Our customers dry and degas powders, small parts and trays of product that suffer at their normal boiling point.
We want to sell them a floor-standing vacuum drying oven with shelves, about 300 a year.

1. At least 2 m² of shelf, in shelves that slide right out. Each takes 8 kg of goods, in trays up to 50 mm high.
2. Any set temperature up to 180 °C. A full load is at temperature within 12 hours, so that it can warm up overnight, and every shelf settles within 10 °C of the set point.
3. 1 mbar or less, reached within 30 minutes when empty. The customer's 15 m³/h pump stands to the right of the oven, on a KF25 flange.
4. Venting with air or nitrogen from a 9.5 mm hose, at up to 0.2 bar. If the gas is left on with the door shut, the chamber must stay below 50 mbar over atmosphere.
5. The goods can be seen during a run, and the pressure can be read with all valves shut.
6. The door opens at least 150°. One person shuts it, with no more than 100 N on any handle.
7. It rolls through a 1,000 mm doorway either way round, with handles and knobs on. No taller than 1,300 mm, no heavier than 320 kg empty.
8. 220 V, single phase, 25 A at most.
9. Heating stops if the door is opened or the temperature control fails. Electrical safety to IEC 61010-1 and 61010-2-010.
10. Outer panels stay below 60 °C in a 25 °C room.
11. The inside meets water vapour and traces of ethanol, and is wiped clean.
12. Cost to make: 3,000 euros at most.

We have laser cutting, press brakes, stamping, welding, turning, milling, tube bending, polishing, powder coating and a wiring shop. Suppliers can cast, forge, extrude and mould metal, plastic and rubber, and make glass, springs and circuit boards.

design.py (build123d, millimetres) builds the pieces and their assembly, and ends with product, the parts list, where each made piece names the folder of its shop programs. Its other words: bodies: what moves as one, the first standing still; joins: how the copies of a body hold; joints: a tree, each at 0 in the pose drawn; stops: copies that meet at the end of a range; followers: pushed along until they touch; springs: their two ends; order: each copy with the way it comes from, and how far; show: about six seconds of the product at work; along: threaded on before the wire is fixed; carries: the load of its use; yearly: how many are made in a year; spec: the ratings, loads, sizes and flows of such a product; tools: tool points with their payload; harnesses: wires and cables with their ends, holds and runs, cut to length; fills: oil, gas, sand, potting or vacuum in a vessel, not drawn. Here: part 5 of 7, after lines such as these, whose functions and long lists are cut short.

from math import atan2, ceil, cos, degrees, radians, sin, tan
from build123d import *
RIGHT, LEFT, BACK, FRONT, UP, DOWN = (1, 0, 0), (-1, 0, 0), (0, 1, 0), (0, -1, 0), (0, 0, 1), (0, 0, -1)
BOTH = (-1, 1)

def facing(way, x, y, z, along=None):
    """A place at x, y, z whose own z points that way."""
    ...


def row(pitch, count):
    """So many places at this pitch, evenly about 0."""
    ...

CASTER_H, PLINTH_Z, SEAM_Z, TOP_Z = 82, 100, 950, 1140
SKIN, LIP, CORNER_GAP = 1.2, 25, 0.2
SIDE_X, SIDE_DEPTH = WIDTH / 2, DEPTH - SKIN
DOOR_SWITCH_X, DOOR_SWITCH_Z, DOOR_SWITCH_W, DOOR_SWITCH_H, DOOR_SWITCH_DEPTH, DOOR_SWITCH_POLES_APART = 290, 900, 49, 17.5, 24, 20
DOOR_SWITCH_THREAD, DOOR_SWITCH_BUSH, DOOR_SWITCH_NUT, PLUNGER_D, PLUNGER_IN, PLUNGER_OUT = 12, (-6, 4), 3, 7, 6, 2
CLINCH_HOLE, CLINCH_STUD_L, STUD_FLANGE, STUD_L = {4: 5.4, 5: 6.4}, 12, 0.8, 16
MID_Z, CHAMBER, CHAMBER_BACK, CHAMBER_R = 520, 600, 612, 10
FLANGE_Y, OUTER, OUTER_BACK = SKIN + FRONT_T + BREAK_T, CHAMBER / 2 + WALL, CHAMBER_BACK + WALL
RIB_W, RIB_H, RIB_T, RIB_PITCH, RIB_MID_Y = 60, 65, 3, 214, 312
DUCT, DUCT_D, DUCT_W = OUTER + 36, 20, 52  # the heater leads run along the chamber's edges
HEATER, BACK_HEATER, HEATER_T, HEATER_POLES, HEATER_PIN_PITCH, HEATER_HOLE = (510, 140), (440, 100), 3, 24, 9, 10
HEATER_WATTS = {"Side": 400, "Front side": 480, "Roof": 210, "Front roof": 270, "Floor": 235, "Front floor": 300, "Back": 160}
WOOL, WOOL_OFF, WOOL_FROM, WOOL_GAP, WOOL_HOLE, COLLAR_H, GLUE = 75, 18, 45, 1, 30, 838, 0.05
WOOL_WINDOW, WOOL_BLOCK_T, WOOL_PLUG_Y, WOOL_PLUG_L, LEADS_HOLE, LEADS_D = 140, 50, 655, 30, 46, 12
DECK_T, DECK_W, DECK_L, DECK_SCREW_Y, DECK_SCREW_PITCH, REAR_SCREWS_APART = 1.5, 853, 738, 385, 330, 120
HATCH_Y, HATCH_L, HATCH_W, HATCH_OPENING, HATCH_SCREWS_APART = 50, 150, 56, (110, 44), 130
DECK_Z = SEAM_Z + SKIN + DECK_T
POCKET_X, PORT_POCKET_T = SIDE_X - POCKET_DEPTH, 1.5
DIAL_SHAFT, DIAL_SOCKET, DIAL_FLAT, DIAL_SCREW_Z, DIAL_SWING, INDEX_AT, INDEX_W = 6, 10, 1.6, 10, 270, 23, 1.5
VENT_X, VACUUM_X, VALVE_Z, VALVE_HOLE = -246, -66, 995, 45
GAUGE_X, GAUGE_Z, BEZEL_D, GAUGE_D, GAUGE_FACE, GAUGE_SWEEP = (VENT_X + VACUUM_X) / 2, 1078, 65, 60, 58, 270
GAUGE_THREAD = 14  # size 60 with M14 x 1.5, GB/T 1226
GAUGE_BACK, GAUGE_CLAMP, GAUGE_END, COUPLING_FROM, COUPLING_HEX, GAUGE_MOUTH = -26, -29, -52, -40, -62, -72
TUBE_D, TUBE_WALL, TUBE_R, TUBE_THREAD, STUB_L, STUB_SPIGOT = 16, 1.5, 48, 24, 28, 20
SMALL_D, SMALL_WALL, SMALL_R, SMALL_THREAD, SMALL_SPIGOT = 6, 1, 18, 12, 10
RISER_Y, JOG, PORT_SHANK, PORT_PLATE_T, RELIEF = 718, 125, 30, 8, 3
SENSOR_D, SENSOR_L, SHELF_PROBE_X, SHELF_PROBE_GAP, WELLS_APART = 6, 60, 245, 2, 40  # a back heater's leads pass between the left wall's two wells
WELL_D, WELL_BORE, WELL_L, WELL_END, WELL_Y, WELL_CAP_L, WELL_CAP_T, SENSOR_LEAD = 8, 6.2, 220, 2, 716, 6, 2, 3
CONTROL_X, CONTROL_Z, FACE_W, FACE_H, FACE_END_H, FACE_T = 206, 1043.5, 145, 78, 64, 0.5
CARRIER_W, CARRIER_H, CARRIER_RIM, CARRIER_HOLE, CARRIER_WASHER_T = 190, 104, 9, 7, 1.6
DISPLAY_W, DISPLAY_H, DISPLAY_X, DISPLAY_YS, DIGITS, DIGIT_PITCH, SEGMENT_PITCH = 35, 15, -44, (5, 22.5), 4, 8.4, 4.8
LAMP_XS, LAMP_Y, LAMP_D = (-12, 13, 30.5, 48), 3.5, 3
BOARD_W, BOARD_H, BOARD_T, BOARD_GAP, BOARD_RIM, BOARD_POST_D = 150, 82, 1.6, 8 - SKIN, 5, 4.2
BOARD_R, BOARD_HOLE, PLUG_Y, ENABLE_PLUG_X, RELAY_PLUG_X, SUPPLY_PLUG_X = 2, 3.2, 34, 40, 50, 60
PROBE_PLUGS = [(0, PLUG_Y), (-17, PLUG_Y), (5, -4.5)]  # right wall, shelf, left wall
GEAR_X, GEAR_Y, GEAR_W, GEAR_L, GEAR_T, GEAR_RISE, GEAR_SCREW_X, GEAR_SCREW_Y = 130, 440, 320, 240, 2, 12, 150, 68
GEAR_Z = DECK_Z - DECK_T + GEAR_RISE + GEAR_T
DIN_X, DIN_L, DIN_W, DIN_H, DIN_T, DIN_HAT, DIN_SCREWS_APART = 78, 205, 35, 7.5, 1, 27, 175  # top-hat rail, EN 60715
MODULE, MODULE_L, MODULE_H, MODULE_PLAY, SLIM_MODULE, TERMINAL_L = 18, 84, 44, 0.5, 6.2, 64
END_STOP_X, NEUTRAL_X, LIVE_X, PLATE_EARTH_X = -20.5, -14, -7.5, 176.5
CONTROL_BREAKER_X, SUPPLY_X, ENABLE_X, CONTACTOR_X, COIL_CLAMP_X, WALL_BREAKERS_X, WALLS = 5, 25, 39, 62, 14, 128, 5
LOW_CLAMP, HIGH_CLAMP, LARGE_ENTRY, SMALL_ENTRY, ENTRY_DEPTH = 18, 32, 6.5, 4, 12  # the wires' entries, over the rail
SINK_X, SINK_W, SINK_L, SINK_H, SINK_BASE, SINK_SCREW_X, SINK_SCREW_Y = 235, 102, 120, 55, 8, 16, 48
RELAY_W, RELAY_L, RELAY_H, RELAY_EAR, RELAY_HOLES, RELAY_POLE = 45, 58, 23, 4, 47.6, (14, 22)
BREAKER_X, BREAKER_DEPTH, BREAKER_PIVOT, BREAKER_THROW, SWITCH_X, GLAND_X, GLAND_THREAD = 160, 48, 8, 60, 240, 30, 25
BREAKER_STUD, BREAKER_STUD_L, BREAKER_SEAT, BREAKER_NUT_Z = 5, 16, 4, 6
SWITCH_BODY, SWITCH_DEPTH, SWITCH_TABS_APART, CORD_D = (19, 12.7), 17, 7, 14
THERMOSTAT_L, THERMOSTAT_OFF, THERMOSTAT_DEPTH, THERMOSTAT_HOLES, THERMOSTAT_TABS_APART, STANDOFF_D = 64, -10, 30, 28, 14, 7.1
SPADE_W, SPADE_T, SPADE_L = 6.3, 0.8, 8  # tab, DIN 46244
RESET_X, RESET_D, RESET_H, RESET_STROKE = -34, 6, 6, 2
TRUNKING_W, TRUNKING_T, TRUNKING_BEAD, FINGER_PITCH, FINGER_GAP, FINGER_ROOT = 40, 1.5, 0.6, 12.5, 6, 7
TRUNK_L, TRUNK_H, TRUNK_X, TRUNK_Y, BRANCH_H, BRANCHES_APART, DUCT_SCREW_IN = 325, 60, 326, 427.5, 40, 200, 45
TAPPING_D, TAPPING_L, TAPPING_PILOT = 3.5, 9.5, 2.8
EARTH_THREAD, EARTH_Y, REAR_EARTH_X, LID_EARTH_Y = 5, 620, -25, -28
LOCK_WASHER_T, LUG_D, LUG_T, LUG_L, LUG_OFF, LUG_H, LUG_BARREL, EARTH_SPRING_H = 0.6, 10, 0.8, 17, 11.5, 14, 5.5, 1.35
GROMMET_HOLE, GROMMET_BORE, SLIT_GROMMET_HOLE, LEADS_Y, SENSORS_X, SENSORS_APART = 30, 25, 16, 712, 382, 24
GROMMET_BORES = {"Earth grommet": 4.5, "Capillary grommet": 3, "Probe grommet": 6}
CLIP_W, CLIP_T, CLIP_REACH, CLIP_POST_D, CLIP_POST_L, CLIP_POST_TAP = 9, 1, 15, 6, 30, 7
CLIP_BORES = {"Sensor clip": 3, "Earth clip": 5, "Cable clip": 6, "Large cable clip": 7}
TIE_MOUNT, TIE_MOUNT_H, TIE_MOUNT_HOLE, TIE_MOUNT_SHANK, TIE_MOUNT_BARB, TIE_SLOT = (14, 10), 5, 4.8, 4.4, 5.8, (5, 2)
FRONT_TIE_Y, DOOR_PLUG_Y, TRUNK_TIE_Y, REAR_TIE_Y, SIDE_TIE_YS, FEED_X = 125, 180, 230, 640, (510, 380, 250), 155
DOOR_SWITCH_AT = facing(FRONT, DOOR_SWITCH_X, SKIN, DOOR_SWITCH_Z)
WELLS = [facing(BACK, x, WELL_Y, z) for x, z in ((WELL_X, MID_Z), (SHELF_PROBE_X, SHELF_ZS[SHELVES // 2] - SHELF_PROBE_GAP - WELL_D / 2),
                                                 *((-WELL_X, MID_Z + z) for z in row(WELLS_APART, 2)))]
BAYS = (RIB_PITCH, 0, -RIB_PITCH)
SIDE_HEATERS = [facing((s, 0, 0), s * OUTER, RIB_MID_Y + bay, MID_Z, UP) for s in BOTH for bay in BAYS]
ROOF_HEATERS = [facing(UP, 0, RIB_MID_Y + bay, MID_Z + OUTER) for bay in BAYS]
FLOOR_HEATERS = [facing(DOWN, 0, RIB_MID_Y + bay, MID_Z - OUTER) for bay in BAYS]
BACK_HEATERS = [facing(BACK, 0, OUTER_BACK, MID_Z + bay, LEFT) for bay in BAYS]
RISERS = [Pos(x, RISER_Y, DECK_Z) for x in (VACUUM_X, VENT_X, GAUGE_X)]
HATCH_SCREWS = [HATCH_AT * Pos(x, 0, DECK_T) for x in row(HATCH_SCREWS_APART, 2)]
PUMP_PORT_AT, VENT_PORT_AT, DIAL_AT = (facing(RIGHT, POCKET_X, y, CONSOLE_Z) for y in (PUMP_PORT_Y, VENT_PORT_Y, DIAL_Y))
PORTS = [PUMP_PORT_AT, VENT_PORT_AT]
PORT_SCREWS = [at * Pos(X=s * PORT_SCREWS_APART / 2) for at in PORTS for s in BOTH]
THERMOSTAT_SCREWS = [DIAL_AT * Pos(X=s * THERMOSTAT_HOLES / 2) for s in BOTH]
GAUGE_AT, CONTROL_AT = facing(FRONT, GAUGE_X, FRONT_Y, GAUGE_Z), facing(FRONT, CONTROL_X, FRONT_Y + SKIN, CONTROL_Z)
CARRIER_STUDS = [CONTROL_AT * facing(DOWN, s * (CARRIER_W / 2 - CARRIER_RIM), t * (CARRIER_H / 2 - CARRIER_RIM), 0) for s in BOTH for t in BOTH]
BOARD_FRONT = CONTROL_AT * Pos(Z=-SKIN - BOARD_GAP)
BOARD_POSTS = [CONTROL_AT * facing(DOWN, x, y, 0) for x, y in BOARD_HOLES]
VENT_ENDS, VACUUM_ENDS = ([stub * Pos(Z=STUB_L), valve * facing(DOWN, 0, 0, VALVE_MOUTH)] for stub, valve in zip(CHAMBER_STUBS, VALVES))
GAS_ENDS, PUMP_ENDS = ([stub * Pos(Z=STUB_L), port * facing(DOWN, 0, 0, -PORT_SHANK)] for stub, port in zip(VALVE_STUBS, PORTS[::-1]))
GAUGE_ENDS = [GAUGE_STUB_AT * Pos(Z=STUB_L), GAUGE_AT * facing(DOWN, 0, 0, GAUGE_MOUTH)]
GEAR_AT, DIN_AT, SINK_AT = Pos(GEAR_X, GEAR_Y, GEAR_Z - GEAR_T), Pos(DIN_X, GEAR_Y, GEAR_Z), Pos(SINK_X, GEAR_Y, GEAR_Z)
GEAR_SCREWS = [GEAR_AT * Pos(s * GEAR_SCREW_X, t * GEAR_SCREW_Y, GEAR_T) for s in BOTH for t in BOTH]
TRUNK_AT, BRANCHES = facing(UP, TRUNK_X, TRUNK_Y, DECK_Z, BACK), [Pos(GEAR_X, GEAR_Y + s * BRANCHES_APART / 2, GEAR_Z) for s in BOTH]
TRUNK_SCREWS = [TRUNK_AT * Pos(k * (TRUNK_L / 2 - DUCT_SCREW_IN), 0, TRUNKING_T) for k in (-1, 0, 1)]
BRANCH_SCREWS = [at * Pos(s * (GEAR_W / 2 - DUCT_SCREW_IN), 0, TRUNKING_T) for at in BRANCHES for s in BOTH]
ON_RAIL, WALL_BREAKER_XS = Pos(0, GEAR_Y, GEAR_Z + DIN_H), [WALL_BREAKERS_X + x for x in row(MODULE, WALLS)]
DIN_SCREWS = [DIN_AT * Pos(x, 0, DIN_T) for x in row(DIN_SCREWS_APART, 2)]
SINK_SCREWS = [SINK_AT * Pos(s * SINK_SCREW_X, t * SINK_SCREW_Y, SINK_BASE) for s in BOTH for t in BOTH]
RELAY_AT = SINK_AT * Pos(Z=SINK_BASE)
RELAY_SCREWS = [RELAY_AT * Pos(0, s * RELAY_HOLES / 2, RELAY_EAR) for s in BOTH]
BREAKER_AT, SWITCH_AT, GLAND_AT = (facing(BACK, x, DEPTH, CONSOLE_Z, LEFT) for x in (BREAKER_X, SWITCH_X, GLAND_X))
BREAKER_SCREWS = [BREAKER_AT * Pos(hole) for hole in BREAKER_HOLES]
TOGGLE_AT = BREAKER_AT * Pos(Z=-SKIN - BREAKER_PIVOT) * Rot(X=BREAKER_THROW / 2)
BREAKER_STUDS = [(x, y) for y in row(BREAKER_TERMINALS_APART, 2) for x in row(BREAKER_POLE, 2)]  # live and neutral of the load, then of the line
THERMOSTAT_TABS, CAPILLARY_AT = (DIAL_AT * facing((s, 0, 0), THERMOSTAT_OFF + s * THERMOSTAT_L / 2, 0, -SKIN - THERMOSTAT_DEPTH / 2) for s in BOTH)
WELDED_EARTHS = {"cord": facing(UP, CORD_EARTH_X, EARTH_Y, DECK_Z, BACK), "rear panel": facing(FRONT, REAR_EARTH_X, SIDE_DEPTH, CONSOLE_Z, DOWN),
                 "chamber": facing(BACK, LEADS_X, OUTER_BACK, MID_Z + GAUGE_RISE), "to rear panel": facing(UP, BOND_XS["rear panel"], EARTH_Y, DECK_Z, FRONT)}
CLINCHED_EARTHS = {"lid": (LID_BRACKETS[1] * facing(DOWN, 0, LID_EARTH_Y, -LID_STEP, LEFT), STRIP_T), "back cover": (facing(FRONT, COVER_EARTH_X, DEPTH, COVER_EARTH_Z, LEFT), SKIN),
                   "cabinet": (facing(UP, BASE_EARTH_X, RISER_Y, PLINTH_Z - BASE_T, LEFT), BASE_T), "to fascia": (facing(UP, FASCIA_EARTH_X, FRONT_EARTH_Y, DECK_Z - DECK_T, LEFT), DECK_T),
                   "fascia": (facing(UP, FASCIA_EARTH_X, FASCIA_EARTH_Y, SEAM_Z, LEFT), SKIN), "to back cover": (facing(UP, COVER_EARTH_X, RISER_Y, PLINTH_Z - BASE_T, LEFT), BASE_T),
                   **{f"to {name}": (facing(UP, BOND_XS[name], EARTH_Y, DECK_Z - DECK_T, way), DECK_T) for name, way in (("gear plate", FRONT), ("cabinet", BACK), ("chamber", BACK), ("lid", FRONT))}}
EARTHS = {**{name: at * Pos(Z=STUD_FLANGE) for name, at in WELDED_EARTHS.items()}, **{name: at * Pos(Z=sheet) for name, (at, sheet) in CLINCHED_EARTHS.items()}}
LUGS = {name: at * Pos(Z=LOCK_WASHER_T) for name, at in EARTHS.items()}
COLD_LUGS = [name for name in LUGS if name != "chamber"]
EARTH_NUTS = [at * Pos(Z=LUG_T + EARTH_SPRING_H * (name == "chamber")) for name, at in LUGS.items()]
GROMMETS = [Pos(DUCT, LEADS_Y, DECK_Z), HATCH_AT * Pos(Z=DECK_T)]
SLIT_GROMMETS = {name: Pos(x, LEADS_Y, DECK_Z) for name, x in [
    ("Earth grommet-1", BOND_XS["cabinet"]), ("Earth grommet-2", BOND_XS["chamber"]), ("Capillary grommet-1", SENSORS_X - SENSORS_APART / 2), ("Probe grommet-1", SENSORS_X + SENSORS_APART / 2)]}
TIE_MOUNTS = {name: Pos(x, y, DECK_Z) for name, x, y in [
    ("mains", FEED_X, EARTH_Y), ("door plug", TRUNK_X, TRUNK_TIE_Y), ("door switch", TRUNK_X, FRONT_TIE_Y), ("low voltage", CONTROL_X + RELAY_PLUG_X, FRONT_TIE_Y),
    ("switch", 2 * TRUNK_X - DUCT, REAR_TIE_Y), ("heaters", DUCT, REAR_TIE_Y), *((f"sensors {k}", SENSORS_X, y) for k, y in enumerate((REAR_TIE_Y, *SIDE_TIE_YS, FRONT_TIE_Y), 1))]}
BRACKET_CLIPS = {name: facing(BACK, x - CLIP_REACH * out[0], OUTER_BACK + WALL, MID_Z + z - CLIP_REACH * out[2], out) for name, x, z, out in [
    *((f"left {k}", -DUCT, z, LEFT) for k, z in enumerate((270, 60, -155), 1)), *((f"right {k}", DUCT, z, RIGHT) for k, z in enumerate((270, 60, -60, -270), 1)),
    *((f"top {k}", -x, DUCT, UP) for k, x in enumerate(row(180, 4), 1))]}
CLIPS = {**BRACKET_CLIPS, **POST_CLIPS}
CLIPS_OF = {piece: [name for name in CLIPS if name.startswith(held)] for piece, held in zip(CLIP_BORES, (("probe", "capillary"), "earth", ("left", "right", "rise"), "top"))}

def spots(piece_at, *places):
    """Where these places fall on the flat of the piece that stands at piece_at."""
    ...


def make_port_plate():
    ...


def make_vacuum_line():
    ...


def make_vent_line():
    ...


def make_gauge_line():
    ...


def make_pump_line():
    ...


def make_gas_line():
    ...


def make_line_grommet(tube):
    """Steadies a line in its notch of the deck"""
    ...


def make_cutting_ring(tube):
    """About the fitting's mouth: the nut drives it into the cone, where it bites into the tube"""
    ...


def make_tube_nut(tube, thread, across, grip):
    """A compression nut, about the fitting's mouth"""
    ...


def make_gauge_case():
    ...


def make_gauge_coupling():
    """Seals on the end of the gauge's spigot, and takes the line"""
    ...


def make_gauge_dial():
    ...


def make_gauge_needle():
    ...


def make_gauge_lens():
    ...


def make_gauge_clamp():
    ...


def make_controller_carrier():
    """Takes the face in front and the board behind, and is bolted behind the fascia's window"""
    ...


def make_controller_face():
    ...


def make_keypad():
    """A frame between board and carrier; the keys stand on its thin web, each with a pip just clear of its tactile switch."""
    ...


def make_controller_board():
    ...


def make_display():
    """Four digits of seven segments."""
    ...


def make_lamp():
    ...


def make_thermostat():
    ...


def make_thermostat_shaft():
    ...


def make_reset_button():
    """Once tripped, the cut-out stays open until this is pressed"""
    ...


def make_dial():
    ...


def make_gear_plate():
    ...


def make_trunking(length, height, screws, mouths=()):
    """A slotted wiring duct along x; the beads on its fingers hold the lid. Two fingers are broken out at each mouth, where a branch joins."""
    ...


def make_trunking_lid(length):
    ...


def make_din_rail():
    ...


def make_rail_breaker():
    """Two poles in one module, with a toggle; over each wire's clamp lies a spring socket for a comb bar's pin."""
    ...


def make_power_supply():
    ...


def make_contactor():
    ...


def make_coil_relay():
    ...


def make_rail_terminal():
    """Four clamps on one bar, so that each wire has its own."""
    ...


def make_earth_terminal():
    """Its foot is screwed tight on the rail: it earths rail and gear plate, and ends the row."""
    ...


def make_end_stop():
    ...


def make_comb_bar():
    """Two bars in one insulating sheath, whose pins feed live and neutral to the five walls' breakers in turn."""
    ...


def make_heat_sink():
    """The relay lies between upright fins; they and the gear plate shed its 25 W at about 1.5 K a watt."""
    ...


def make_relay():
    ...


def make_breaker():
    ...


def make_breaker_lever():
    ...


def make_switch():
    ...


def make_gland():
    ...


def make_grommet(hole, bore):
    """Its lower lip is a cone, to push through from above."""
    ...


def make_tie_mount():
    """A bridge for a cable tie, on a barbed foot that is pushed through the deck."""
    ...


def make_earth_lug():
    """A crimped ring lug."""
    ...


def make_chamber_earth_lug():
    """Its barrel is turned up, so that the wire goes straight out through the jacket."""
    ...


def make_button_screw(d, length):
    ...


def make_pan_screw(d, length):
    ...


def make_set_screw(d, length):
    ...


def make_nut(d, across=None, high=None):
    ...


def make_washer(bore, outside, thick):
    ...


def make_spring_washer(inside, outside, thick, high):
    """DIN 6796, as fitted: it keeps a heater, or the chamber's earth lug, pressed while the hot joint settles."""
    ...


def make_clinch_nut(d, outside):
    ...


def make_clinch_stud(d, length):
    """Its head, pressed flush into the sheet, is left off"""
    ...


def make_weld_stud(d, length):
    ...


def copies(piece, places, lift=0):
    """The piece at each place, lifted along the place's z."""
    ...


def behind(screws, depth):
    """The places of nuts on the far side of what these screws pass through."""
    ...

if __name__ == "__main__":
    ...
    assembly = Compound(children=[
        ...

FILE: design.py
        *copies(make_port_plate(), behind(PORTS, PORT_POCKET_T)),  # Port plate
        *copies(make_button_screw(4, 8), PORT_SCREWS),  # Port screw
        Pos(VACUUM_ENDS[0].position) * make_vacuum_line(),  # Vacuum line-1
        Pos(VENT_ENDS[0].position) * make_vent_line(),  # Vent line-1
        Pos(PUMP_ENDS[0].position) * make_pump_line(),  # Pump line-1
        Pos(GAS_ENDS[0].position) * make_gas_line(),  # Gas line-1
        Pos(GAUGE_ENDS[0].position) * make_gauge_line(),  # Gauge line-1
        *copies(make_tube_nut(TUBE_D, TUBE_THREAD, 30, 10), VACUUM_ENDS + VENT_ENDS + PUMP_ENDS + GAS_ENDS),  # Tube nut
        *copies(make_cutting_ring(TUBE_D), VACUUM_ENDS + VENT_ENDS + PUMP_ENDS + GAS_ENDS),  # Cutting ring
        *copies(make_tube_nut(SMALL_D, SMALL_THREAD, 14, 7), GAUGE_ENDS),  # Small tube nut
        *copies(make_cutting_ring(SMALL_D), GAUGE_ENDS),  # Small cutting ring
        *copies(make_line_grommet(TUBE_D), RISERS[:2]),  # Line grommet
        RISERS[2] * make_line_grommet(SMALL_D),  # Small line grommet-1
        GAUGE_AT * make_gauge_case(),  # Gauge case-1
        GAUGE_AT * make_gauge_dial(),  # Gauge dial-1
        GAUGE_AT * Rot(Z=90 - GAUGE_SWEEP / 2) * make_gauge_needle(),  # Gauge needle-1
        GAUGE_AT * make_gauge_lens(),  # Gauge lens-1
        GAUGE_AT * make_gauge_clamp(),  # Gauge clamp-1
        GAUGE_AT * facing(DOWN, 0, 0, GAUGE_CLAMP) * make_nut(GAUGE_THREAD, 21, 7),  # Gauge nut-1
        GAUGE_AT * make_gauge_coupling(),  # Gauge coupling-1

        CONTROL_AT * Pos(Z=-SKIN) * make_controller_carrier(),  # Controller carrier-1
        *copies(make_weld_stud(4, 10), CARRIER_STUDS),  # Carrier stud
        *copies(make_washer(4.3, 12, CARRIER_WASHER_T), CARRIER_STUDS, SKIN),  # Carrier washer
        *copies(make_nut(4), CARRIER_STUDS, SKIN + CARRIER_WASHER_T),  # Carrier nut
        CONTROL_AT * make_controller_face(),  # Controller face-1
        BOARD_FRONT * make_keypad(),  # Keypad-1
        BOARD_FRONT * Pos(Z=-BOARD_T) * make_controller_board(),  # Controller board-1
        *copies(make_display(), [BOARD_FRONT * Pos(DISPLAY_X, y) for y in DISPLAY_YS]),  # Display
        *copies(make_lamp(), [BOARD_FRONT * Pos(x, LAMP_Y) for x in LAMP_XS]),  # Lamp
        *copies(make_washer(3, BOARD_POST_D, SKIN + BOARD_GAP), BOARD_POSTS),  # Board post
        *copies(make_pan_screw(3, 6), BOARD_POSTS, SKIN + BOARD_GAP + BOARD_T),  # Board screw
        DIAL_AT * make_thermostat(),  # Thermostat-1
        DIAL_AT * make_thermostat_shaft(),  # Thermostat shaft-1
        DIAL_AT * Pos(X=RESET_X) * make_reset_button(),  # Reset button-1
        *copies(make_button_screw(4, 6), THERMOSTAT_SCREWS),  # Thermostat screw
        DIAL_AT * make_dial(),  # Dial-1
        DIAL_AT * facing(FRONT, 0, -DIAL_FLAT - 12, DIAL_SCREW_Z) * make_set_screw(4, 12),  # Dial screw-1
        GEAR_AT * make_gear_plate(),  # Gear plate-1
        *copies(make_washer(4, STANDOFF_D, GEAR_RISE), GEAR_SCREWS, -GEAR_T - GEAR_RISE),  # Standoff
        *copies(make_pan_screw(4, 8), GEAR_SCREWS + DIN_SCREWS + HATCH_SCREWS),  # Plate screw
        *copies(make_clinch_nut(4, 7.9), behind(DIN_SCREWS, DIN_T + GEAR_T) + behind(SINK_SCREWS, SINK_BASE + GEAR_T) + behind(HATCH_SCREWS, 2 * DECK_T)),  # Plate nut
        TRUNK_AT * make_trunking(TRUNK_L, TRUNK_H, spots(TRUNK_AT, *TRUNK_SCREWS), spots(TRUNK_AT, *BRANCHES)),  # Trunk duct-1
        TRUNK_AT * Pos(Z=TRUNK_H) * make_trunking_lid(TRUNK_L),  # Trunk lid-1
        *copies(make_trunking(GEAR_W, BRANCH_H, spots(BRANCHES[0], *BRANCH_SCREWS[:2]), [(FEED_X - GEAR_X, 0)]), BRANCHES),  # Branch duct
        *copies(make_trunking_lid(GEAR_W), BRANCHES, BRANCH_H),  # Branch lid
        *copies(make_pan_screw(TAPPING_D, TAPPING_L), BRANCH_SCREWS + TRUNK_SCREWS),  # Duct screw
        DIN_AT * make_din_rail(),  # DIN rail-1
        ON_RAIL * Pos(X=END_STOP_X) * make_end_stop(),  # End stop-1
        *copies(make_rail_terminal(), [ON_RAIL * Pos(X=x) for x in (NEUTRAL_X, LIVE_X)]),  # Rail terminal
        ON_RAIL * Pos(X=CONTROL_BREAKER_X) * make_rail_breaker(),  # Control breaker-1
        ON_RAIL * Pos(X=SUPPLY_X) * make_power_supply(),  # Power supply-1
        ON_RAIL * Pos(X=CONTACTOR_X) * make_contactor(),  # Contactor-1
        ON_RAIL * Pos(X=ENABLE_X) * make_coil_relay(),  # Coil relay-1
        *copies(make_rail_breaker(), [ON_RAIL * Pos(X=x) for x in WALL_BREAKER_XS]),  # Wall breaker
        ON_RAIL * facing(FRONT, WALL_BREAKERS_X, -MODULE_L / 2, HIGH_CLAMP) * make_comb_bar(),  # Comb bar-1
        ON_RAIL * Pos(X=PLATE_EARTH_X) * make_earth_terminal(),  # Earth terminal-1
        SINK_AT * make_heat_sink(),  # Heat sink-1
        *copies(make_pan_screw(4, 12), SINK_SCREWS),  # Sink screw
        RELAY_AT * make_relay(),  # Relay-1
        *copies(make_pan_screw(4, 10), RELAY_SCREWS),  # Relay screw
        BREAKER_AT * make_breaker(),  # Breaker-1
        TOGGLE_AT * make_breaker_lever(),  # Breaker lever-1
        *copies(make_pan_screw(3, 6), BREAKER_SCREWS),  # Breaker screw
        SWITCH_AT * make_switch(),  # Switch-1
        GLAND_AT * make_gland(),  # Gland-1
        GLAND_AT * facing(DOWN, 0, 0, -SKIN) * make_nut(GLAND_THREAD, 32, 6),  # Gland nut-1
        *copies(make_grommet(GROMMET_HOLE, GROMMET_BORE), GROMMETS),  # Grommet
        *copies(make_grommet(SLIT_GROMMET_HOLE, GROMMET_BORES["Earth grommet"]), [SLIT_GROMMETS[f"Earth grommet-{k}"] for k in (1, 2)]),  # Earth grommet
        SLIT_GROMMETS["Capillary grommet-1"] * make_grommet(SLIT_GROMMET_HOLE, GROMMET_BORES["Capillary grommet"]),  # Capillary grommet-1
        SLIT_GROMMETS["Probe grommet-1"] * make_grommet(SLIT_GROMMET_HOLE, GROMMET_BORES["Probe grommet"]),  # Probe grommet-1
        *copies(make_tie_mount(), TIE_MOUNTS.values()),  # Tie mount
        *copies(make_weld_stud(EARTH_THREAD, STUD_L), WELDED_EARTHS.values()),  # Earth stud
        *copies(make_clinch_stud(EARTH_THREAD, CLINCH_STUD_L), [at for at, _ in CLINCHED_EARTHS.values()]),  # Panel earth stud
        *copies(make_washer(5.3, LUG_D, LOCK_WASHER_T), EARTHS.values()),  # Earth washer
        *copies(make_earth_lug(), [LUGS[lug] for lug in COLD_LUGS]),  # Earth lug
        LUGS["chamber"] * make_chamber_earth_lug(),  # Chamber earth lug-1
        LUGS["chamber"] * Pos(Z=LUG_T) * make_spring_washer(5.3, 11, 1.2, EARTH_SPRING_H),  # Earth spring washer-1
        *copies(make_nut(EARTH_THREAD), EARTH_NUTS),  # Earth nut
    ])


# ---- Wiring

LOAD_AMPS, CONTROL_AMPS, COIL_AMPS, VOLTS = 20.5, 0.2, 0.05, 220
POWER_WIRE, CONTROL_WIRE, BOND_WIRE = "4 mm2 silicone", "0.75 mm2 silicone", "4 mm2 silicone green-yellow"
HEATER_WIRE, HOT_BOND_WIRE = "1.5 mm2 glass braid", "4 mm2 glass braid green-yellow"  # nickel-plated copper, for 450 C
PAIR_CABLE, PAIR_D, PROBE_CABLE = "2x0.34 cable, 300 V", 4.6, "3x0.22 screened cable, glass braid"
TERMINAL_LENGTHS = {"ferrule": 5, "ring": 11, "spade": 12, "Mini-Fit": 11, "JST": 9.8}  # from the seat to where the wire is free
LOW_LANE, HIGH_LANE, LANE_OFF = GEAR_Z + 15, GEAR_Z + 31, 10  # in the ducts: the switchgear's wires below; above them the heaters' leads at one wall, 12 V at the other
WIRE_BEND, BOND_BEND, CABLE_BEND, CORD_BEND, CORD_SHEATH = 8, 13, 19, 80, 70
AHEAD, PLUG_FORK_Y = 25, 5  # the straight from a hold or terminal to the next corner, and where the leads part behind the controller
FASCIA_LOOP, COVER_LOOP, LID_LOOP = 90, 130, 70  # how far the earth wires' slack stands out


def xyz(vector):
    return [round(v, 2) + 0.0 for v in vector]


def cut_length(points, bend):
    """Along these points, with each corner rounded."""
    legs = [b - a for a, b in zip(points, points[1:])]
    turns = [radians(a.get_angle(b)) for a, b in zip(legs, legs[1:])]
    return ceil(sum(leg.length for leg in legs) - bend * sum(2 * tan(turn / 2) - turn for turn in turns))


class Harness(dict):
    """The ends, holds, runs and wires of one harness. Each run is cut to the length of its way."""

    def __init__(self, name, after):
        super().__init__(name=name, after=after, ends={}, holds={}, runs=[], wires=[], cables=[])
        self.places, self.step = {}, {}

    def later(self, step):
        """The ends and holds that follow are fitted after this step."""
        self.step = {"after": step}

    def end(self, name, on, by, at, pins="", pitch=0, **more):
        """The wire leaves along the place's z; the pins stand in a row along its x, as does a ring's stud."""
        way = {"along" if by == "strip" else "out": xyz(at.z_axis.direction), "row": xyz(at.x_axis.direction)}
        if pins:
            way["pins"] = {pin: xyz((at * Pos(X=x)).position) for pin, x in zip(pins.split(), row(pitch, len(pins.split())))}
        self["ends"][name] = {**({"on": on} if on else {}), "by": by, "at": xyz(at.position), **way, **self.step, **more}
        self.places[name] = (at * Pos(Z=0 if "drawn" in more else TERMINAL_LENGTHS.get(by.split()[0], 0))).position
        return self.places[name]

    def plug(self, ref, x, y=PLUG_Y, **more):
        """A housing for a header on the controller's back, and its run from the fork."""
        self["ends"][ref] = {"board": "Controller board-1", "ref": ref, "keyed": f"marker sleeve {ref}, as the board's legend", **more}
        self.places[ref] = (BOARD_FRONT * Pos(x, y, -BOARD_T - TERMINAL_LENGTHS["JST"])).position
        self.loop("fork", [self.places["fork"] - (0, 10, 0), self.places[ref] + (0, 15, 0)], ref, CABLE_BEND)

    def lug(self, stud):
        barrel = Pos(LUG_OFF, 0, LUG_H) if stud == "chamber" else facing(RIGHT, LUG_L, 0, (LUG_BARREL + LUG_T) / 2, UP)
        return self.end(stud, stud_name(stud), f"ring M{EARTH_THREAD}", LUGS[stud] * barrel, drawn=lug_name(stud), after=lug_name(stud))

    def hold(self, name, at, along, **how):
        """A breakout, unless a clip or a tie is named."""
        self["holds"][name] = {**self.step, **how, "at": xyz(at), "along": xyz(along)}
        self.places[name] = Vector(at)
        return self.places[name]

    def clip(self, name):
        eye = CLIPS[name] * Pos(CLIP_REACH, 0, CLIP_BORES[clip_piece(name)] / 2 + CLIP_T)
        return self.hold(name, eye.position, eye.y_axis.direction, by=clip_name(name), after=clip_name(name))

    def grommet(self, name):
        return self.hold("deck", (SLIT_GROMMETS[name] * Pos(Z=-DECK_T / 2)).position, UP, by=name, after=name)

    def tie(self, name, bundle):
        return self.hold(name, (TIE_MOUNTS[name] * Pos(Z=TIE_MOUNT_H + bundle / 2)).position, BACK, tie=f"Tie mount-{list(TIE_MOUNTS).index(name) + 1}")

    def run(self, first, corners, last, bend=WIRE_BEND, dressed=True, duct=None, **more):
        length = cut_length([self.places[first], *map(Vector, corners), self.places[last]], bend)
        self["runs"].append({"via": [first, length, *map(xyz, corners), last], "dressed": dressed, **({"in": duct} if duct else {}), **more})

    def loop(self, first, corners, last, bend, **more):
        """A run that is left to find its own curve."""
        self.run(first, corners, last, bend, dressed=False, **more)

    def runs(self, *names, **more):
        """Straight from each hold to the next."""
        for first, last in zip(names, names[1:]):
            self.run(first, [], last, **more)

    def cable(self, kind, d, first, last, *cores):
        """Its cores go to the pins of both ends in turn."""
        pins = self["ends"][first].get("pins", "123")
        cores = [[net, pin, str(k), colour, amps] for k, (pin, (net, colour, amps)) in enumerate(zip(pins, cores), 1)]
        self["cables"].append({"kind": kind, "d": d, "from": first, "to": last, **({"cores": cores} if cores else {})})


def on_earth(piece, name):
    return f"{piece}-{list(EARTHS).index(name) + 1}"


def stud_name(name):
    return on_earth("Earth stud", name) if name in WELDED_EARTHS else f"Panel earth stud-{list(CLINCHED_EARTHS).index(name) + 1}"


def lug_name(name):
    return "Chamber earth lug-1" if name == "chamber" else f"Earth lug-{COLD_LUGS.index(name) + 1}"


def clip_piece(name):
    return next(piece for piece, names in CLIPS_OF.items() if name in names)


def clip_name(name):
    return f"{clip_piece(name)}-{CLIPS_OF[clip_piece(name)].index(name) + 1}"


def entry(x, side, z=LOW_CLAMP, length=MODULE_L, pins=RIGHT):
    """The mouth of a clamp on the rail, in front (-1) or behind (1)."""
    return ON_RAIL * facing((0, side, 0), x, side * length / 2, z, pins)


def relay_pole(s, side):
    return RELAY_AT * facing((0, side, 0), s * RELAY_POLE[0], side * RELAY_POLE[1], RELAY_H, UP)


def breaker_pole(k, way, lift=0):
    return facing(way, *(BREAKER_AT * Pos(*BREAKER_STUDS[k], -SKIN - BREAKER_DEPTH - BREAKER_SEAT - lift)).position, FRONT)


def slot_x(x):
    """The gap between a branch duct's fingers that lies nearest."""
    return GEAR_X + FINGER_PITCH * round((x - GEAR_X) / FINGER_PITCH)


def branch_y(side):
    return GEAR_Y + side * BRANCHES_APART / 2


def from_slot(x, z, terminal):
    """The two corners by which a wire steps over from a gap of the branch duct to its terminal."""
    side = BOTH[terminal.Y > GEAR_Y]
    corners = [(x, branch_y(side) - side * (TRUNKING_W / 2 + 5), z), (terminal.X, GEAR_Y + side * (MODULE_L / 2 + 14), terminal.Z)]
    return corners * (abs(x - terminal.X) + abs(z - terminal.Z) > 1)


def supply_cord():
    """For the site's 32 A isolator. Live and neutral, which the breaker doesn't cut, are sleeved; the earth core is the longest, and would be the last to tear."""
    h = Harness("Supply cord", "Gland nut-1")
    x, y, z = h.hold("gland", (GLAND_AT * Pos(Z=10)).position, BACK, by="Gland-1")
    near, far, turn, floor = y + CORD_BEND, y + 3.5 * CORD_BEND, x + 3 * CORD_BEND, CORD_D / 2
    h.end("supply", None, "open", facing(RIGHT, -SIDE_X, far, floor))
    h.end("sheath", None, "strip", facing(FRONT, x, y - CORD_SHEATH, z))
    h.loop("gland", [(x, near, z), (x, near, floor), (turn, near, floor), (turn, far, floor)], "supply", CORD_BEND)
    h.runs("gland", "sheath", dressed=False)
    h.cable("3x4 mains cable H07RN-F", CORD_D, "supply", "sheath", ("L", "brown", LOAD_AMPS), ("N", "blue", LOAD_AMPS), ("PE", "green-yellow", 0))
    live, neutral = (h.end(f"line {net}", "Breaker-1", f"ring M{BREAKER_STUD}", breaker_pole(k, way)) for net, k, way in (("L", 2, UP), ("N", 3, LEFT)))
    lug, y = h.lug("cord"), y - CORD_SHEATH - AHEAD
    h.run("sheath", [(x, y, z), (live.X - 45, y, live.Z + 32), live + (0, 0, 32)], "line L", cover="brown sleeve")
    h.run("sheath", [(x, y, z), neutral - (30, 0, 0)], "line N", cover="blue sleeve")
    h.run("sheath", [(x, y - 35, z), (x + 25, y - 35, z - 45), (x + 25, lug.Y + 55, lug.Z + 10), lug + (0, 55, 0)], "cord", BOND_BEND)
    h["wires"] += [["L", "sheath.1", "line L.1", "4 mm2 flex brown", LOAD_AMPS], ["N", "sheath.2", "line N.1", "4 mm2 flex blue", LOAD_AMPS], ["PE", "sheath.3", "cord.1", "4 mm2 flex green-yellow"]]
    return h

def switchgear_wires():
    """All that carries 220 V inside the console. The gear plate is wired on the bench, and its tails are connected once the rear panel is on."""
    h = Harness("Switchgear", "Comb bar-1")
    middle, pair = (LOW_CLAMP + HIGH_CLAMP) / 2, ("N L", MODULE / 2)
    stacked, contact = ((pins, HIGH_CLAMP - LOW_CLAMP) for pins in ("1 2", "11 14"))
    # Each end on the gear plate, and how many gaps to the right of its own its wires join the duct's bundle
    front = [("XN front", "Rail terminal-1", entry(NEUTRAL_X, -1, middle, TERMINAL_L, UP), stacked, 2.5),
             ("XL front", "Rail terminal-2", entry(LIVE_X, -1, length=TERMINAL_L), (), 1.5),
             ("F0 out", "Control breaker-1", entry(CONTROL_BREAKER_X, -1), pair, 1.5),
             ("K1 2", "Contactor-1", entry(CONTACTOR_X - MODULE / 2, -1), (), 1.5),
             ("K1 4", "Contactor-1", entry(CONTACTOR_X + MODULE / 2, -1), (), 1.5),
             ("K1 A2", "Contactor-1", entry(CONTACTOR_X + COIL_CLAMP_X, -1, HIGH_CLAMP), (), -1.5),
             ("comb N", "Wall breaker-1", entry(WALL_BREAKER_XS[0] - MODULE / 4, -1), (), -1.5),
             ("comb L", f"Wall breaker-{WALLS}", entry(WALL_BREAKER_XS[-1] + MODULE / 4, -1), (), 1.5),
             ("SSR 2", "Relay-1", relay_pole(-1, -1), (), -1.5),
             ("SSR 1", "Relay-1", relay_pole(1, -1), (), -1.5)]
    rear = [("XN rear", "Rail terminal-1", entry(NEUTRAL_X, 1, length=TERMINAL_L), (), 2.5),
            ("XL rear", "Rail terminal-2", entry(LIVE_X, 1, middle, TERMINAL_L, UP), stacked, 1.5),
            ("F0 N", "Control breaker-1", entry(CONTROL_BREAKER_X - MODULE / 4, 1), (), 1.5),
            ("F0 L", "Control breaker-1", entry(CONTROL_BREAKER_X + MODULE / 4, 1), (), 1.5),
            ("G1 in", "Power supply-1", entry(SUPPLY_X, 1), pair, 1.5),
            ("K2 contact", "Coil relay-1", entry(ENABLE_X, 1, middle, pins=UP), contact, 1.5),
            ("K1 1", "Contactor-1", entry(CONTACTOR_X - MODULE / 2, 1), (), 1.5),
            ("K1 3", "Contactor-1", entry(CONTACTOR_X + MODULE / 2, 1), (), 1.5),
            ("K1 A1", "Contactor-1", entry(CONTACTOR_X + COIL_CLAMP_X, 1, HIGH_CLAMP), (), 1.5)]
    h.hold("feed", (FEED_X - AHEAD, branch_y(1), LOW_LANE), RIGHT)
    for k, (side, ends, breakouts) in enumerate(((-1, front, set()), (1, rear, {"feed"})), 1):
        x, y = GEAR_X - GEAR_W / 2, branch_y(side)
        for name, on, at, pins, gaps in ends:
            terminal = h.end(name, on, "ring M4" if on == "Relay-1" else "ferrule", at, *pins)
            x = max(slot_x(terminal.X), slot_x(x) + FINGER_PITCH)  # each has a gap of its own
            fork_x = x + gaps * FINGER_PITCH
            fork = f"branch {k} at {fork_x:.0f}"
            breakouts.add(fork)
            h.hold(fork, (fork_x, y, LOW_LANE), RIGHT)
            h.run(fork, [(x, y, LOW_LANE), *from_slot(x, LOW_LANE, terminal)], name)
        breakouts = sorted(breakouts, key=lambda name: h.places[name].X)
        h.runs(*breakouts, duct=f"Branch duct-{k}")
        h.hold(f"trunk {k}", (TRUNK_X, y - side * AHEAD, LOW_LANE), BACK)
        h.run(breakouts[-1], [(TRUNK_X, y, LOW_LANE)], f"trunk {k}")

    # To the breaker on the rear panel
    h.later("@rear panel")
    tie = h.tie("mains", LEADS_D)
    fork = h.hold("panel fork", tie + (0, 20, 0), BACK)
    h.run("feed", [(FEED_X, branch_y(1), LOW_LANE), (FEED_X, branch_y(1) + 35, LOW_LANE), tie - (0, 20, 0)], "mains")
    h.runs("mains", "panel fork")
    for k, (pole, s) in enumerate((("L", 1), ("N", -1))):
        ring = h.end(f"Q1 {pole}", "Breaker-1", f"ring M{BREAKER_STUD}", breaker_pole(k, DOWN))
        h.run("panel fork", [(ring.X, ring.Y, fork.Z)], f"Q1 {pole}")
        aslant = Vector(DOWN).rotate(Axis.Y, -60 * s)
        corner = h.end(f"Q1 {pole} tap", "Breaker-1", f"ring M{BREAKER_STUD}", breaker_pole(k, aslant, LUG_T)) + aslant * AHEAD
        h.run("panel fork", [(corner.X, corner.Y, fork.Z), corner], f"Q1 {pole} tap")

    # From the trunk to switch, cut-out and door switch
    h.runs("trunk 1", "trunk 2", duct="Trunk duct-1")
    tabs, tie = h.end("S1", "Switch-1", "spade 4.8", SWITCH_AT * facing(DOWN, 0, 0, -SWITCH_DEPTH), "1 2", SWITCH_TABS_APART), h.tie("switch", 5)
    h.run("trunk 2", [(TRUNK_X, TRUNK_Y + TRUNK_L / 2, LOW_LANE), tie - (0, 15, 0)], "switch")
    h.run("switch", [tie + (0, 40, 0), (tabs.X, tie.Y + 40, tabs.Z)], "S1", cover="sleeve")
    tabs, y = h.end("B1", "Thermostat-1", "spade 6.3", THERMOSTAT_TABS * Pos(Z=SPADE_L / 2), "1 2", THERMOSTAT_TABS_APART), branch_y(1) - 2 * AHEAD
    h.run("trunk 2", [(TRUNK_X, y, LOW_LANE), (tabs.X - 15, y, LOW_LANE), tabs - (0, AHEAD, 0)], "B1")
    tie = h.tie("door plug", 5)
    h.end("X2", None, "Mini-Fit 2", facing(BACK, TRUNK_X, DOOR_PLUG_Y, tie.Z), mates="Door switch.X2")
    h.run("trunk 1", [(TRUNK_X, tie.Y + 70, LOW_LANE), tie + (0, 15, 0)], "door plug")
    h.runs("door plug", "X2")

    h["wires"] += [[net, first, last, f"{wire} {colour}", amps] for net, first, last, wire, colour, amps in [
        ("L1", "Q1 L.1", "K1 3.1", POWER_WIRE, "brown", LOAD_AMPS),
        ("N1", "Q1 N.1", "K1 1.1", POWER_WIRE, "blue", LOAD_AMPS),
        ("L2", "K1 4.1", "SSR 1.1", POWER_WIRE, "brown", LOAD_AMPS),
        ("L3", "SSR 2.1", "comb L.1", POWER_WIRE, "brown", LOAD_AMPS),
        ("N2", "K1 2.1", "comb N.1", POWER_WIRE, "blue", LOAD_AMPS),
        ("L1", "Q1 L tap.1", "F0 L.1", POWER_WIRE, "brown", CONTROL_AMPS),
        ("N1", "Q1 N tap.1", "F0 N.1", POWER_WIRE, "blue", CONTROL_AMPS),
        ("LC1", "F0 out.L", "S1.1", CONTROL_WIRE, "red", CONTROL_AMPS),
        ("LC2", "S1.2", "XL front.1", CONTROL_WIRE, "red", CONTROL_AMPS),
        ("LC2", "XL rear.1", "G1 in.L", CONTROL_WIRE, "red", CONTROL_AMPS),
        ("LC2", "XL rear.2", "B1.1", CONTROL_WIRE, "red", COIL_AMPS),
        ("LC3", "B1.2", "X2.1", CONTROL_WIRE, "red", COIL_AMPS),
        ("LC4", "X2.2", "K2 contact.11", CONTROL_WIRE, "red", COIL_AMPS),
        ("LC5", "K2 contact.14", "K1 A1.1", CONTROL_WIRE, "red", COIL_AMPS),
        ("N0", "F0 out.N", "XN front.1", CONTROL_WIRE, "blue", CONTROL_AMPS),
        ("N0", "XN rear.1", "G1 in.N", CONTROL_WIRE, "blue", CONTROL_AMPS),
        ("N0", "XN front.2", "K1 A2.1", CONTROL_WIRE, "blue", COIL_AMPS)]]
    return h


def door_switch_leads():
    """Screwed to the switch before it goes in; their plug passes the hatch's grommet."""
    h = Harness("Door switch", "Door switch nut-2")
    back = (DOOR_SWITCH_AT * Pos(Z=DOOR_SWITCH_BUSH[0] - DOOR_SWITCH_DEPTH)).position
    fork = h.hold("fork", (DOOR_SWITCH_X, HATCH_Y - 6, SEAM_Z - 8), UP)
    for pin, x in enumerate(row(DOOR_SWITCH_POLES_APART, 2), 1):
        ring = h.end(f"S2 {pin}", "Door switch-1", "ring M4", facing(UP, *(back + (x, 0, 0)), BACK))
        h.run(f"S2 {pin}", [ring + (0, 0, 12), fork - (0, 0, 5)], "fork")
        h["wires"].append([f"LC{2 + pin}", f"S2 {pin}.1", f"X2.{pin}", f"{CONTROL_WIRE} red", COIL_AMPS])
    h.later("@rear panel")
    tie = h.tie("door switch", 5)
    h.end("X2", None, "Mini-Fit 2", facing(FRONT, TRUNK_X, DOOR_PLUG_Y, tie.Z), mates="Switchgear.X2")
    h.run("fork", [fork + (0, 0, 45), tie - (0, 20, 0)], "door switch", cover="sleeve")
    h.runs("door switch", "X2")
    return h


def heater_leads():
    """A pair for each wall: from its breaker along the chamber's edges to its first heater, and on from heater to heater.

    Inside the jacket the ferrules are of bare nickel, and sleeve and bindings of glass fibre."""
    h = Harness("Heaters", "Lead bush-6")
    top, low, back = MID_Z + DUCT, MID_Z - DUCT, OUTER_BACK + WOOL_OFF / 2
    walls = dict(zip(("left", "right", "roof", "floor", "back"), (SIDE_HEATERS[:3], SIDE_HEATERS[3:], ROOF_HEATERS, FLOOR_HEATERS, BACK_HEATERS)))
    edges = {}
    for k, ((wall, places), (_, heaters)) in enumerate(zip(walls.items(), HEATED_WALLS), 1):
        watts, feed = [HEATER_WATTS[name.partition(" heater")[0]] for name in heaters], (f"F{k}.N", f"F{k}.L")
        for n, (name, at) in enumerate(zip(heaters, places), 1):
            block_end, end = (BACK_HEATER if wall == "back" else HEATER)[0] / 2, f"{wall} heater {n}"
            h.end(end, name, "ferrule uninsulated", at * facing(RIGHT, block_end, 0, WOOL_OFF / 2), "N2 N1 L1 L2" if n < len(BAYS) else "N1 L1", HEATER_PIN_PITCH)
            edges[wall, n] = (at * Pos(OUTER + WOOL_OFF / 2, 0, WOOL_OFF / 2)).position
            h["wires"] += [[f"{pole}H{k}", first, f"{end}.{pole}1", f"{HEATER_WIRE} {colour}", round(sum(watts[n - 1:]) / VOLTS, 1)]
                           for pole, colour, first in zip("NL", ("blue", "brown"), feed)]
            feed = (f"{end}.N2", f"{end}.L2")

    # Through the legs' bushes, along three edges
    rear, middle, front = (RIB_MID_Y + bay for bay in BAYS)
    for edge, x, z, served in (("upper left", -DUCT, top, ["left"]), ("upper right", DUCT, top, ["right", "roof"]), ("lower right", DUCT, low, ["floor"])):
        forks = [f"{edge} {n}" for n in range(1, 2 + len(served))]
        for fork, y in zip(forks, (rear, middle, front)):
            h.hold(fork, (x, y + AHEAD, z), BACK)
        h.runs(*forks)
        for wall in served:
            for n, y in enumerate((rear, middle, front), 1):
                h.run(forks[:n][-1], [(x, y, z), edges[wall, n]], f"{wall} heater {n}")

    # Round the chamber's back, in clips
    eyes = {name: h.clip(name) for name in BRACKET_CLIPS}
    y = eyes["left 1"].Y
    for n, bay in enumerate(BAYS[:2], 1):
        h.hold(f"back {n}", (-DUCT, y, MID_Z + bay + AHEAD), UP)
    for n, (first, bay) in enumerate(zip(("back 1", "back 2", "left 3"), BAYS), 1):
        h.run(first, [(-DUCT, y, MID_Z + bay)], f"back heater {n}")
    h.runs("left 1", "back 1", "left 2", "back 2", "left 3")
    h.hold("left corner", (AHEAD - DUCT, back, top), RIGHT)
    h.run("left corner", [(-DUCT, y, top)], "left 1")
    h.run("left corner", [(-DUCT, back, top)], "upper left 1")
    h.runs("top 1", "top 2", "top 3", "top 4", "left corner")
    h.run("lower right 1", [(DUCT, y, low)], "right 4")
    h.runs("right 4", "right 3", "right 2", "right 1")
    h.hold("right corner", (DUCT, back + AHEAD, top), BACK)
    h.run("right corner", [(DUCT, y, top)], "right 1")
    h.run("right corner", [(DUCT, back, top)], "top 1")
    h.runs("right corner", "upper right 1")

    # Out of the jacket in a sleeve, up through the deck, and by the ducts to the breakers
    h.later("@rear panel")
    tie, x, y = h.tie("heaters", LEADS_D), TRUNK_X + LANE_OFF, branch_y(1) + LANE_OFF
    h.run("right corner", [(DUCT, RISER_Y, top), (DUCT, LEADS_Y + 3, DECK_Z + 30), tie + (0, AHEAD, 0)], "heaters", BOND_BEND, cover="white sleeve")
    forks = [f"at F{k}" for k in range(2, WALLS + 1)]
    for fork, breaker_x in zip(forks, WALL_BREAKER_XS[1:]):
        h.hold(fork, (slot_x(breaker_x) + FINGER_PITCH, y, HIGH_LANE), RIGHT)
    h.run("heaters", [tie - (0, AHEAD, 0), (x, y + 35, HIGH_LANE), (x, y, HIGH_LANE)], forks[-1], BOND_BEND)
    h.runs(*forks, duct="Branch duct-2")
    for k, (fork, x) in enumerate(zip([forks[0], *forks], WALL_BREAKER_XS), 1):
        terminal = h.end(f"F{k}", f"Wall breaker-{k}", "ferrule", entry(x, 1), "N L", MODULE / 2)
        h.run(fork, [(slot_x(x), y, HIGH_LANE), *from_slot(slot_x(x), HIGH_LANE, terminal)], f"F{k}")
    return h


def out_of_well(h, name, sensor, k):
    """A sensor on its own lead, pushed into the k-th well, and the corner at which the lead turns behind the cap."""
    tip = h.end(name, f"Well-{k}", "lead", WELLS[k - 1] * Pos(Z=WELL_END - WELL_L + SENSOR_L), drawn=sensor)
    return Vector(tip.X, WELL_Y + WELL_CAP_T + CABLE_BEND, tip.Z)


def across_back(h, name, corner, clips, last):
    """From a well in the left wall, by two clips, behind the vacuum line and the cabinet's earth wire to a hold on the right."""
    first, second = map(h.clip, clips)
    x, y, _ = h.places[last]
    h.run(name, [corner, first - (AHEAD, 0, 0)], clips[0], CABLE_BEND)
    h.run(clips[0], [first + (AHEAD, 0, 0), (VACUUM_X, RISER_Y + TUBE_D / 2 + 5, first.Z), second - (AHEAD, 0, 0)], clips[1])
    h.run(clips[1], [second + (AHEAD, 0, 0), (CLIPS["earth 2"].position.X + CLIP_REACH, RISER_Y + 5, second.Z), (x, y, second.Z - AHEAD)], last, CABLE_BEND)


def capillary():
    """The cut-out's tube, which carries no current. Its phial is fed down through the deck."""
    h = Harness("Capillary", "Cut-out sensor-1")
    rise, head = h.clip("capillary 3"), h.end("cut-out", "Thermostat-1", "lead", CAPILLARY_AT)
    across_back(h, "phial", out_of_well(h, "phial", "Cut-out sensor-1", 4), ("capillary 1", "capillary 2"), "capillary 3")
    deck = h.grommet("Capillary grommet-1")
    h.run("capillary 3", [rise + (0, 0, 15), deck - (0, 0, 90)], "deck")
    h.run("deck", [(deck.X, deck.Y, head.Z), head + (0, AHEAD, 0)], "cut-out")
    h.cable("copper capillary in a glass sleeve", SENSOR_LEAD, "phial", "cut-out")
    return h


def probe_leads():
    """The probes' own leads, cut to length: clipped behind the jacket, and tied along the deck's right edge, apart from 220 V. Each screen is earthed at one end, by its probe's sheath."""
    h = Harness("Probes", "Probe-1")
    probes = ("right wall", "shelf", "left wall")
    right, shelf, left = (out_of_well(h, name, f"Probe-{k}", k) for k, name in enumerate(probes, 1))
    rise = h.clip("rise")
    fork = h.hold("all three", rise - (0, 0, 20), UP)
    across_back(h, "left wall", left, ("probe 1", "probe 2"), "all three")
    h.run("shelf", [shelf, fork - (0, 0, 50)], "all three", CABLE_BEND)
    h.run("right wall", [right, fork - (0, 0, AHEAD)], "all three", CABLE_BEND)
    h.runs("all three", "rise")
    names = [name for name in TIE_MOUNTS if name.startswith("sensors")]
    ties = [h.tie(name, 7) for name in names]
    deck = h.grommet("Probe grommet-1")
    h.run("rise", [rise + (0, 0, AHEAD), deck - (0, 0, 170)], "deck", cover="white sleeve")
    h.run("deck", [deck + (0, 0, 48), ties[0] + (0, 18, 0)], names[0], CABLE_BEND, cover="white sleeve")
    h.runs(*names)
    fork = h.hold("fork", (CONTROL_X - 5, PLUG_FORK_Y, CONTROL_Z + PLUG_Y / 2), BACK)
    h.run(names[-1], [ties[-1] - (0, 50, 0), ties[-1] + (-40, -80, 45), fork + (0, 42, 0)], "fork", CABLE_BEND, cover="ties")
    for k, (name, ref, spot) in enumerate(zip(probes, ("J2", "J5", "J7"), PROBE_PLUGS), 1):
        h.plug(ref, *spot, fitted_in_place=True)
        h.cable(PROBE_CABLE, SENSOR_LEAD, name, ref, (f"FORCE{k}", "red", 0.005), (f"RTD_P{k}", "red", 0), (f"RTD_N{k}", "white", 0.005))
    return h


def low_voltage_pairs():
    """12 V to the controller, and back from it to the coil relay and the solid state relay, each pair in a sheath for mains voltage."""
    h = Harness("Low voltage", "Comb bar-1")
    lane, front, rear, gap = TRUNK_X - LANE_OFF, branch_y(-1) - LANE_OFF / 2, branch_y(1) - LANE_OFF / 2, slot_x(SINK_X)
    supply = h.end("G1 out", "Power supply-1", "ferrule", entry(SUPPLY_X, -1), "V+ V-", MODULE / 2)
    coil = h.end("K2 coil", "Coil relay-1", "ferrule", entry(ENABLE_X, -1, (LOW_CLAMP + HIGH_CLAMP) / 2, pins=UP), "A1 A2", HIGH_CLAMP - LOW_CLAMP)
    h.end("SSR in", "Relay-1", "ring M4", relay_pole(0, 1))
    h["ends"]["SSR in"]["pins"] = {pin: xyz(relay_pole(s, 1).position) for pin, s in zip("34", BOTH)}
    h.hold("at K2", (slot_x(coil.X) + 30, front, HIGH_LANE), RIGHT)
    for name, terminal in (("G1 out", supply), ("K2 coil", coil)):
        h.run("at K2", [(slot_x(terminal.X), front, HIGH_LANE), *from_slot(slot_x(terminal.X), HIGH_LANE, terminal)], name, CABLE_BEND)
    h.hold("tee", (lane, front - 30, HIGH_LANE), BACK)
    h.run("at K2", [(lane, front, HIGH_LANE)], "tee", CABLE_BEND, duct="Branch duct-1")
    h.run("tee", [(lane, rear, HIGH_LANE), (gap, rear, HIGH_LANE), (gap, rear - 2 * CABLE_BEND, HIGH_LANE)], "SSR in", CABLE_BEND, duct="Trunk duct-1")
    h.later("@fascia")
    tie = h.tie("low voltage", 2 * PAIR_D)
    h.run("tee", [(lane, TRUNK_TIE_Y + 15, HIGH_LANE), tie + (0, AHEAD, 0)], "low voltage", CABLE_BEND, cover="ties")
    fork = h.hold("fork", (tie.X, PLUG_FORK_Y, CONTROL_Z + PLUG_Y), BACK)
    h.run("low voltage", [tie - (0, 50, 0), fork + (0, 60, 0)], "fork", CABLE_BEND, cover="ties")
    for name, ref, x, nets, amps in (("G1 out", "J1", SUPPLY_PLUG_X, ("VIN", "GND"), 0.3),
                                     ("SSR in", "J3", RELAY_PLUG_X, ("+12V", "RELAY"), 0.012),
                                     ("K2 coil", "J6", ENABLE_PLUG_X, ("+12V", "COIL"), 0.015)):
        h.plug(ref, x)
        h.cable(PAIR_CABLE, PAIR_D, name, ref, *zip(nets, ("brown", "white"), (amps, amps)))
    return h


def bond(name, first, last, corners, bend=BOND_BEND, dressed=True):
    """An earth wire between two lugs; corners gives its way from their places."""
    h = Harness(f"{name} earth", lug_name(first))
    h.run(first, corners(h.lug(first), h.lug(last)), last, bend, dressed)
    h["wires"].append(["PE", f"{first}.1", f"{last}.1", BOND_WIRE])
    return h


def gear_plate_bond():
    """Straight across the rear branch duct, between its two lanes."""
    h = Harness("Gear plate earth", lug_name("to gear plate"))
    lug, terminal = h.lug("to gear plate"), h.end("XPE", "Earth terminal-1", "ferrule", entry(PLATE_EARTH_X, 1, length=TERMINAL_L))
    h.run("to gear plate", [lug - (0, 12, 0), (lug.X, branch_y(1) + AHEAD, LOW_LANE + 6), *from_slot(lug.X, LOW_LANE + 6, terminal)], "XPE")
    h["wires"].append(["PE", "to gear plate.1", "XPE.1", BOND_WIRE])
    return h


def up_to_deck(h, name, wire):
    """Carries an earth wire on from its grommet to its stud."""
    h.run("deck", [h.places["deck"] + (0, 0, 26), h.lug(f"to {name}") + (0, 20, 0)], f"to {name}", BOND_BEND)
    h["wires"].append(["PE", f"{name}.1", f"to {name}.1", wire])
    return h


def cabinet_bond():
    h = Harness("Cabinet earth", lug_name("cabinet"))
    base, lower, _, _ = h.lug("cabinet"), h.clip("earth 1"), h.clip("earth 2"), h.grommet("Earth grommet-1")
    h.run("cabinet", [(lower.X, base.Y, base.Z)], "earth 1", BOND_BEND)
    h.runs("earth 1", "earth 2", "deck")
    return up_to_deck(h, "cabinet", BOND_WIRE)


def chamber_bond():
    """Its bend behind the jacket takes up the hot chamber's growth."""
    h = Harness("Chamber earth", lug_name("chamber"))
    lug, _ = h.lug("chamber"), h.grommet("Earth grommet-2")
    h.run("chamber", [(lug.X, RISER_Y, lug.Z)], "deck", BOND_BEND)
    return up_to_deck(h, "chamber", HOT_BOND_WIRE)
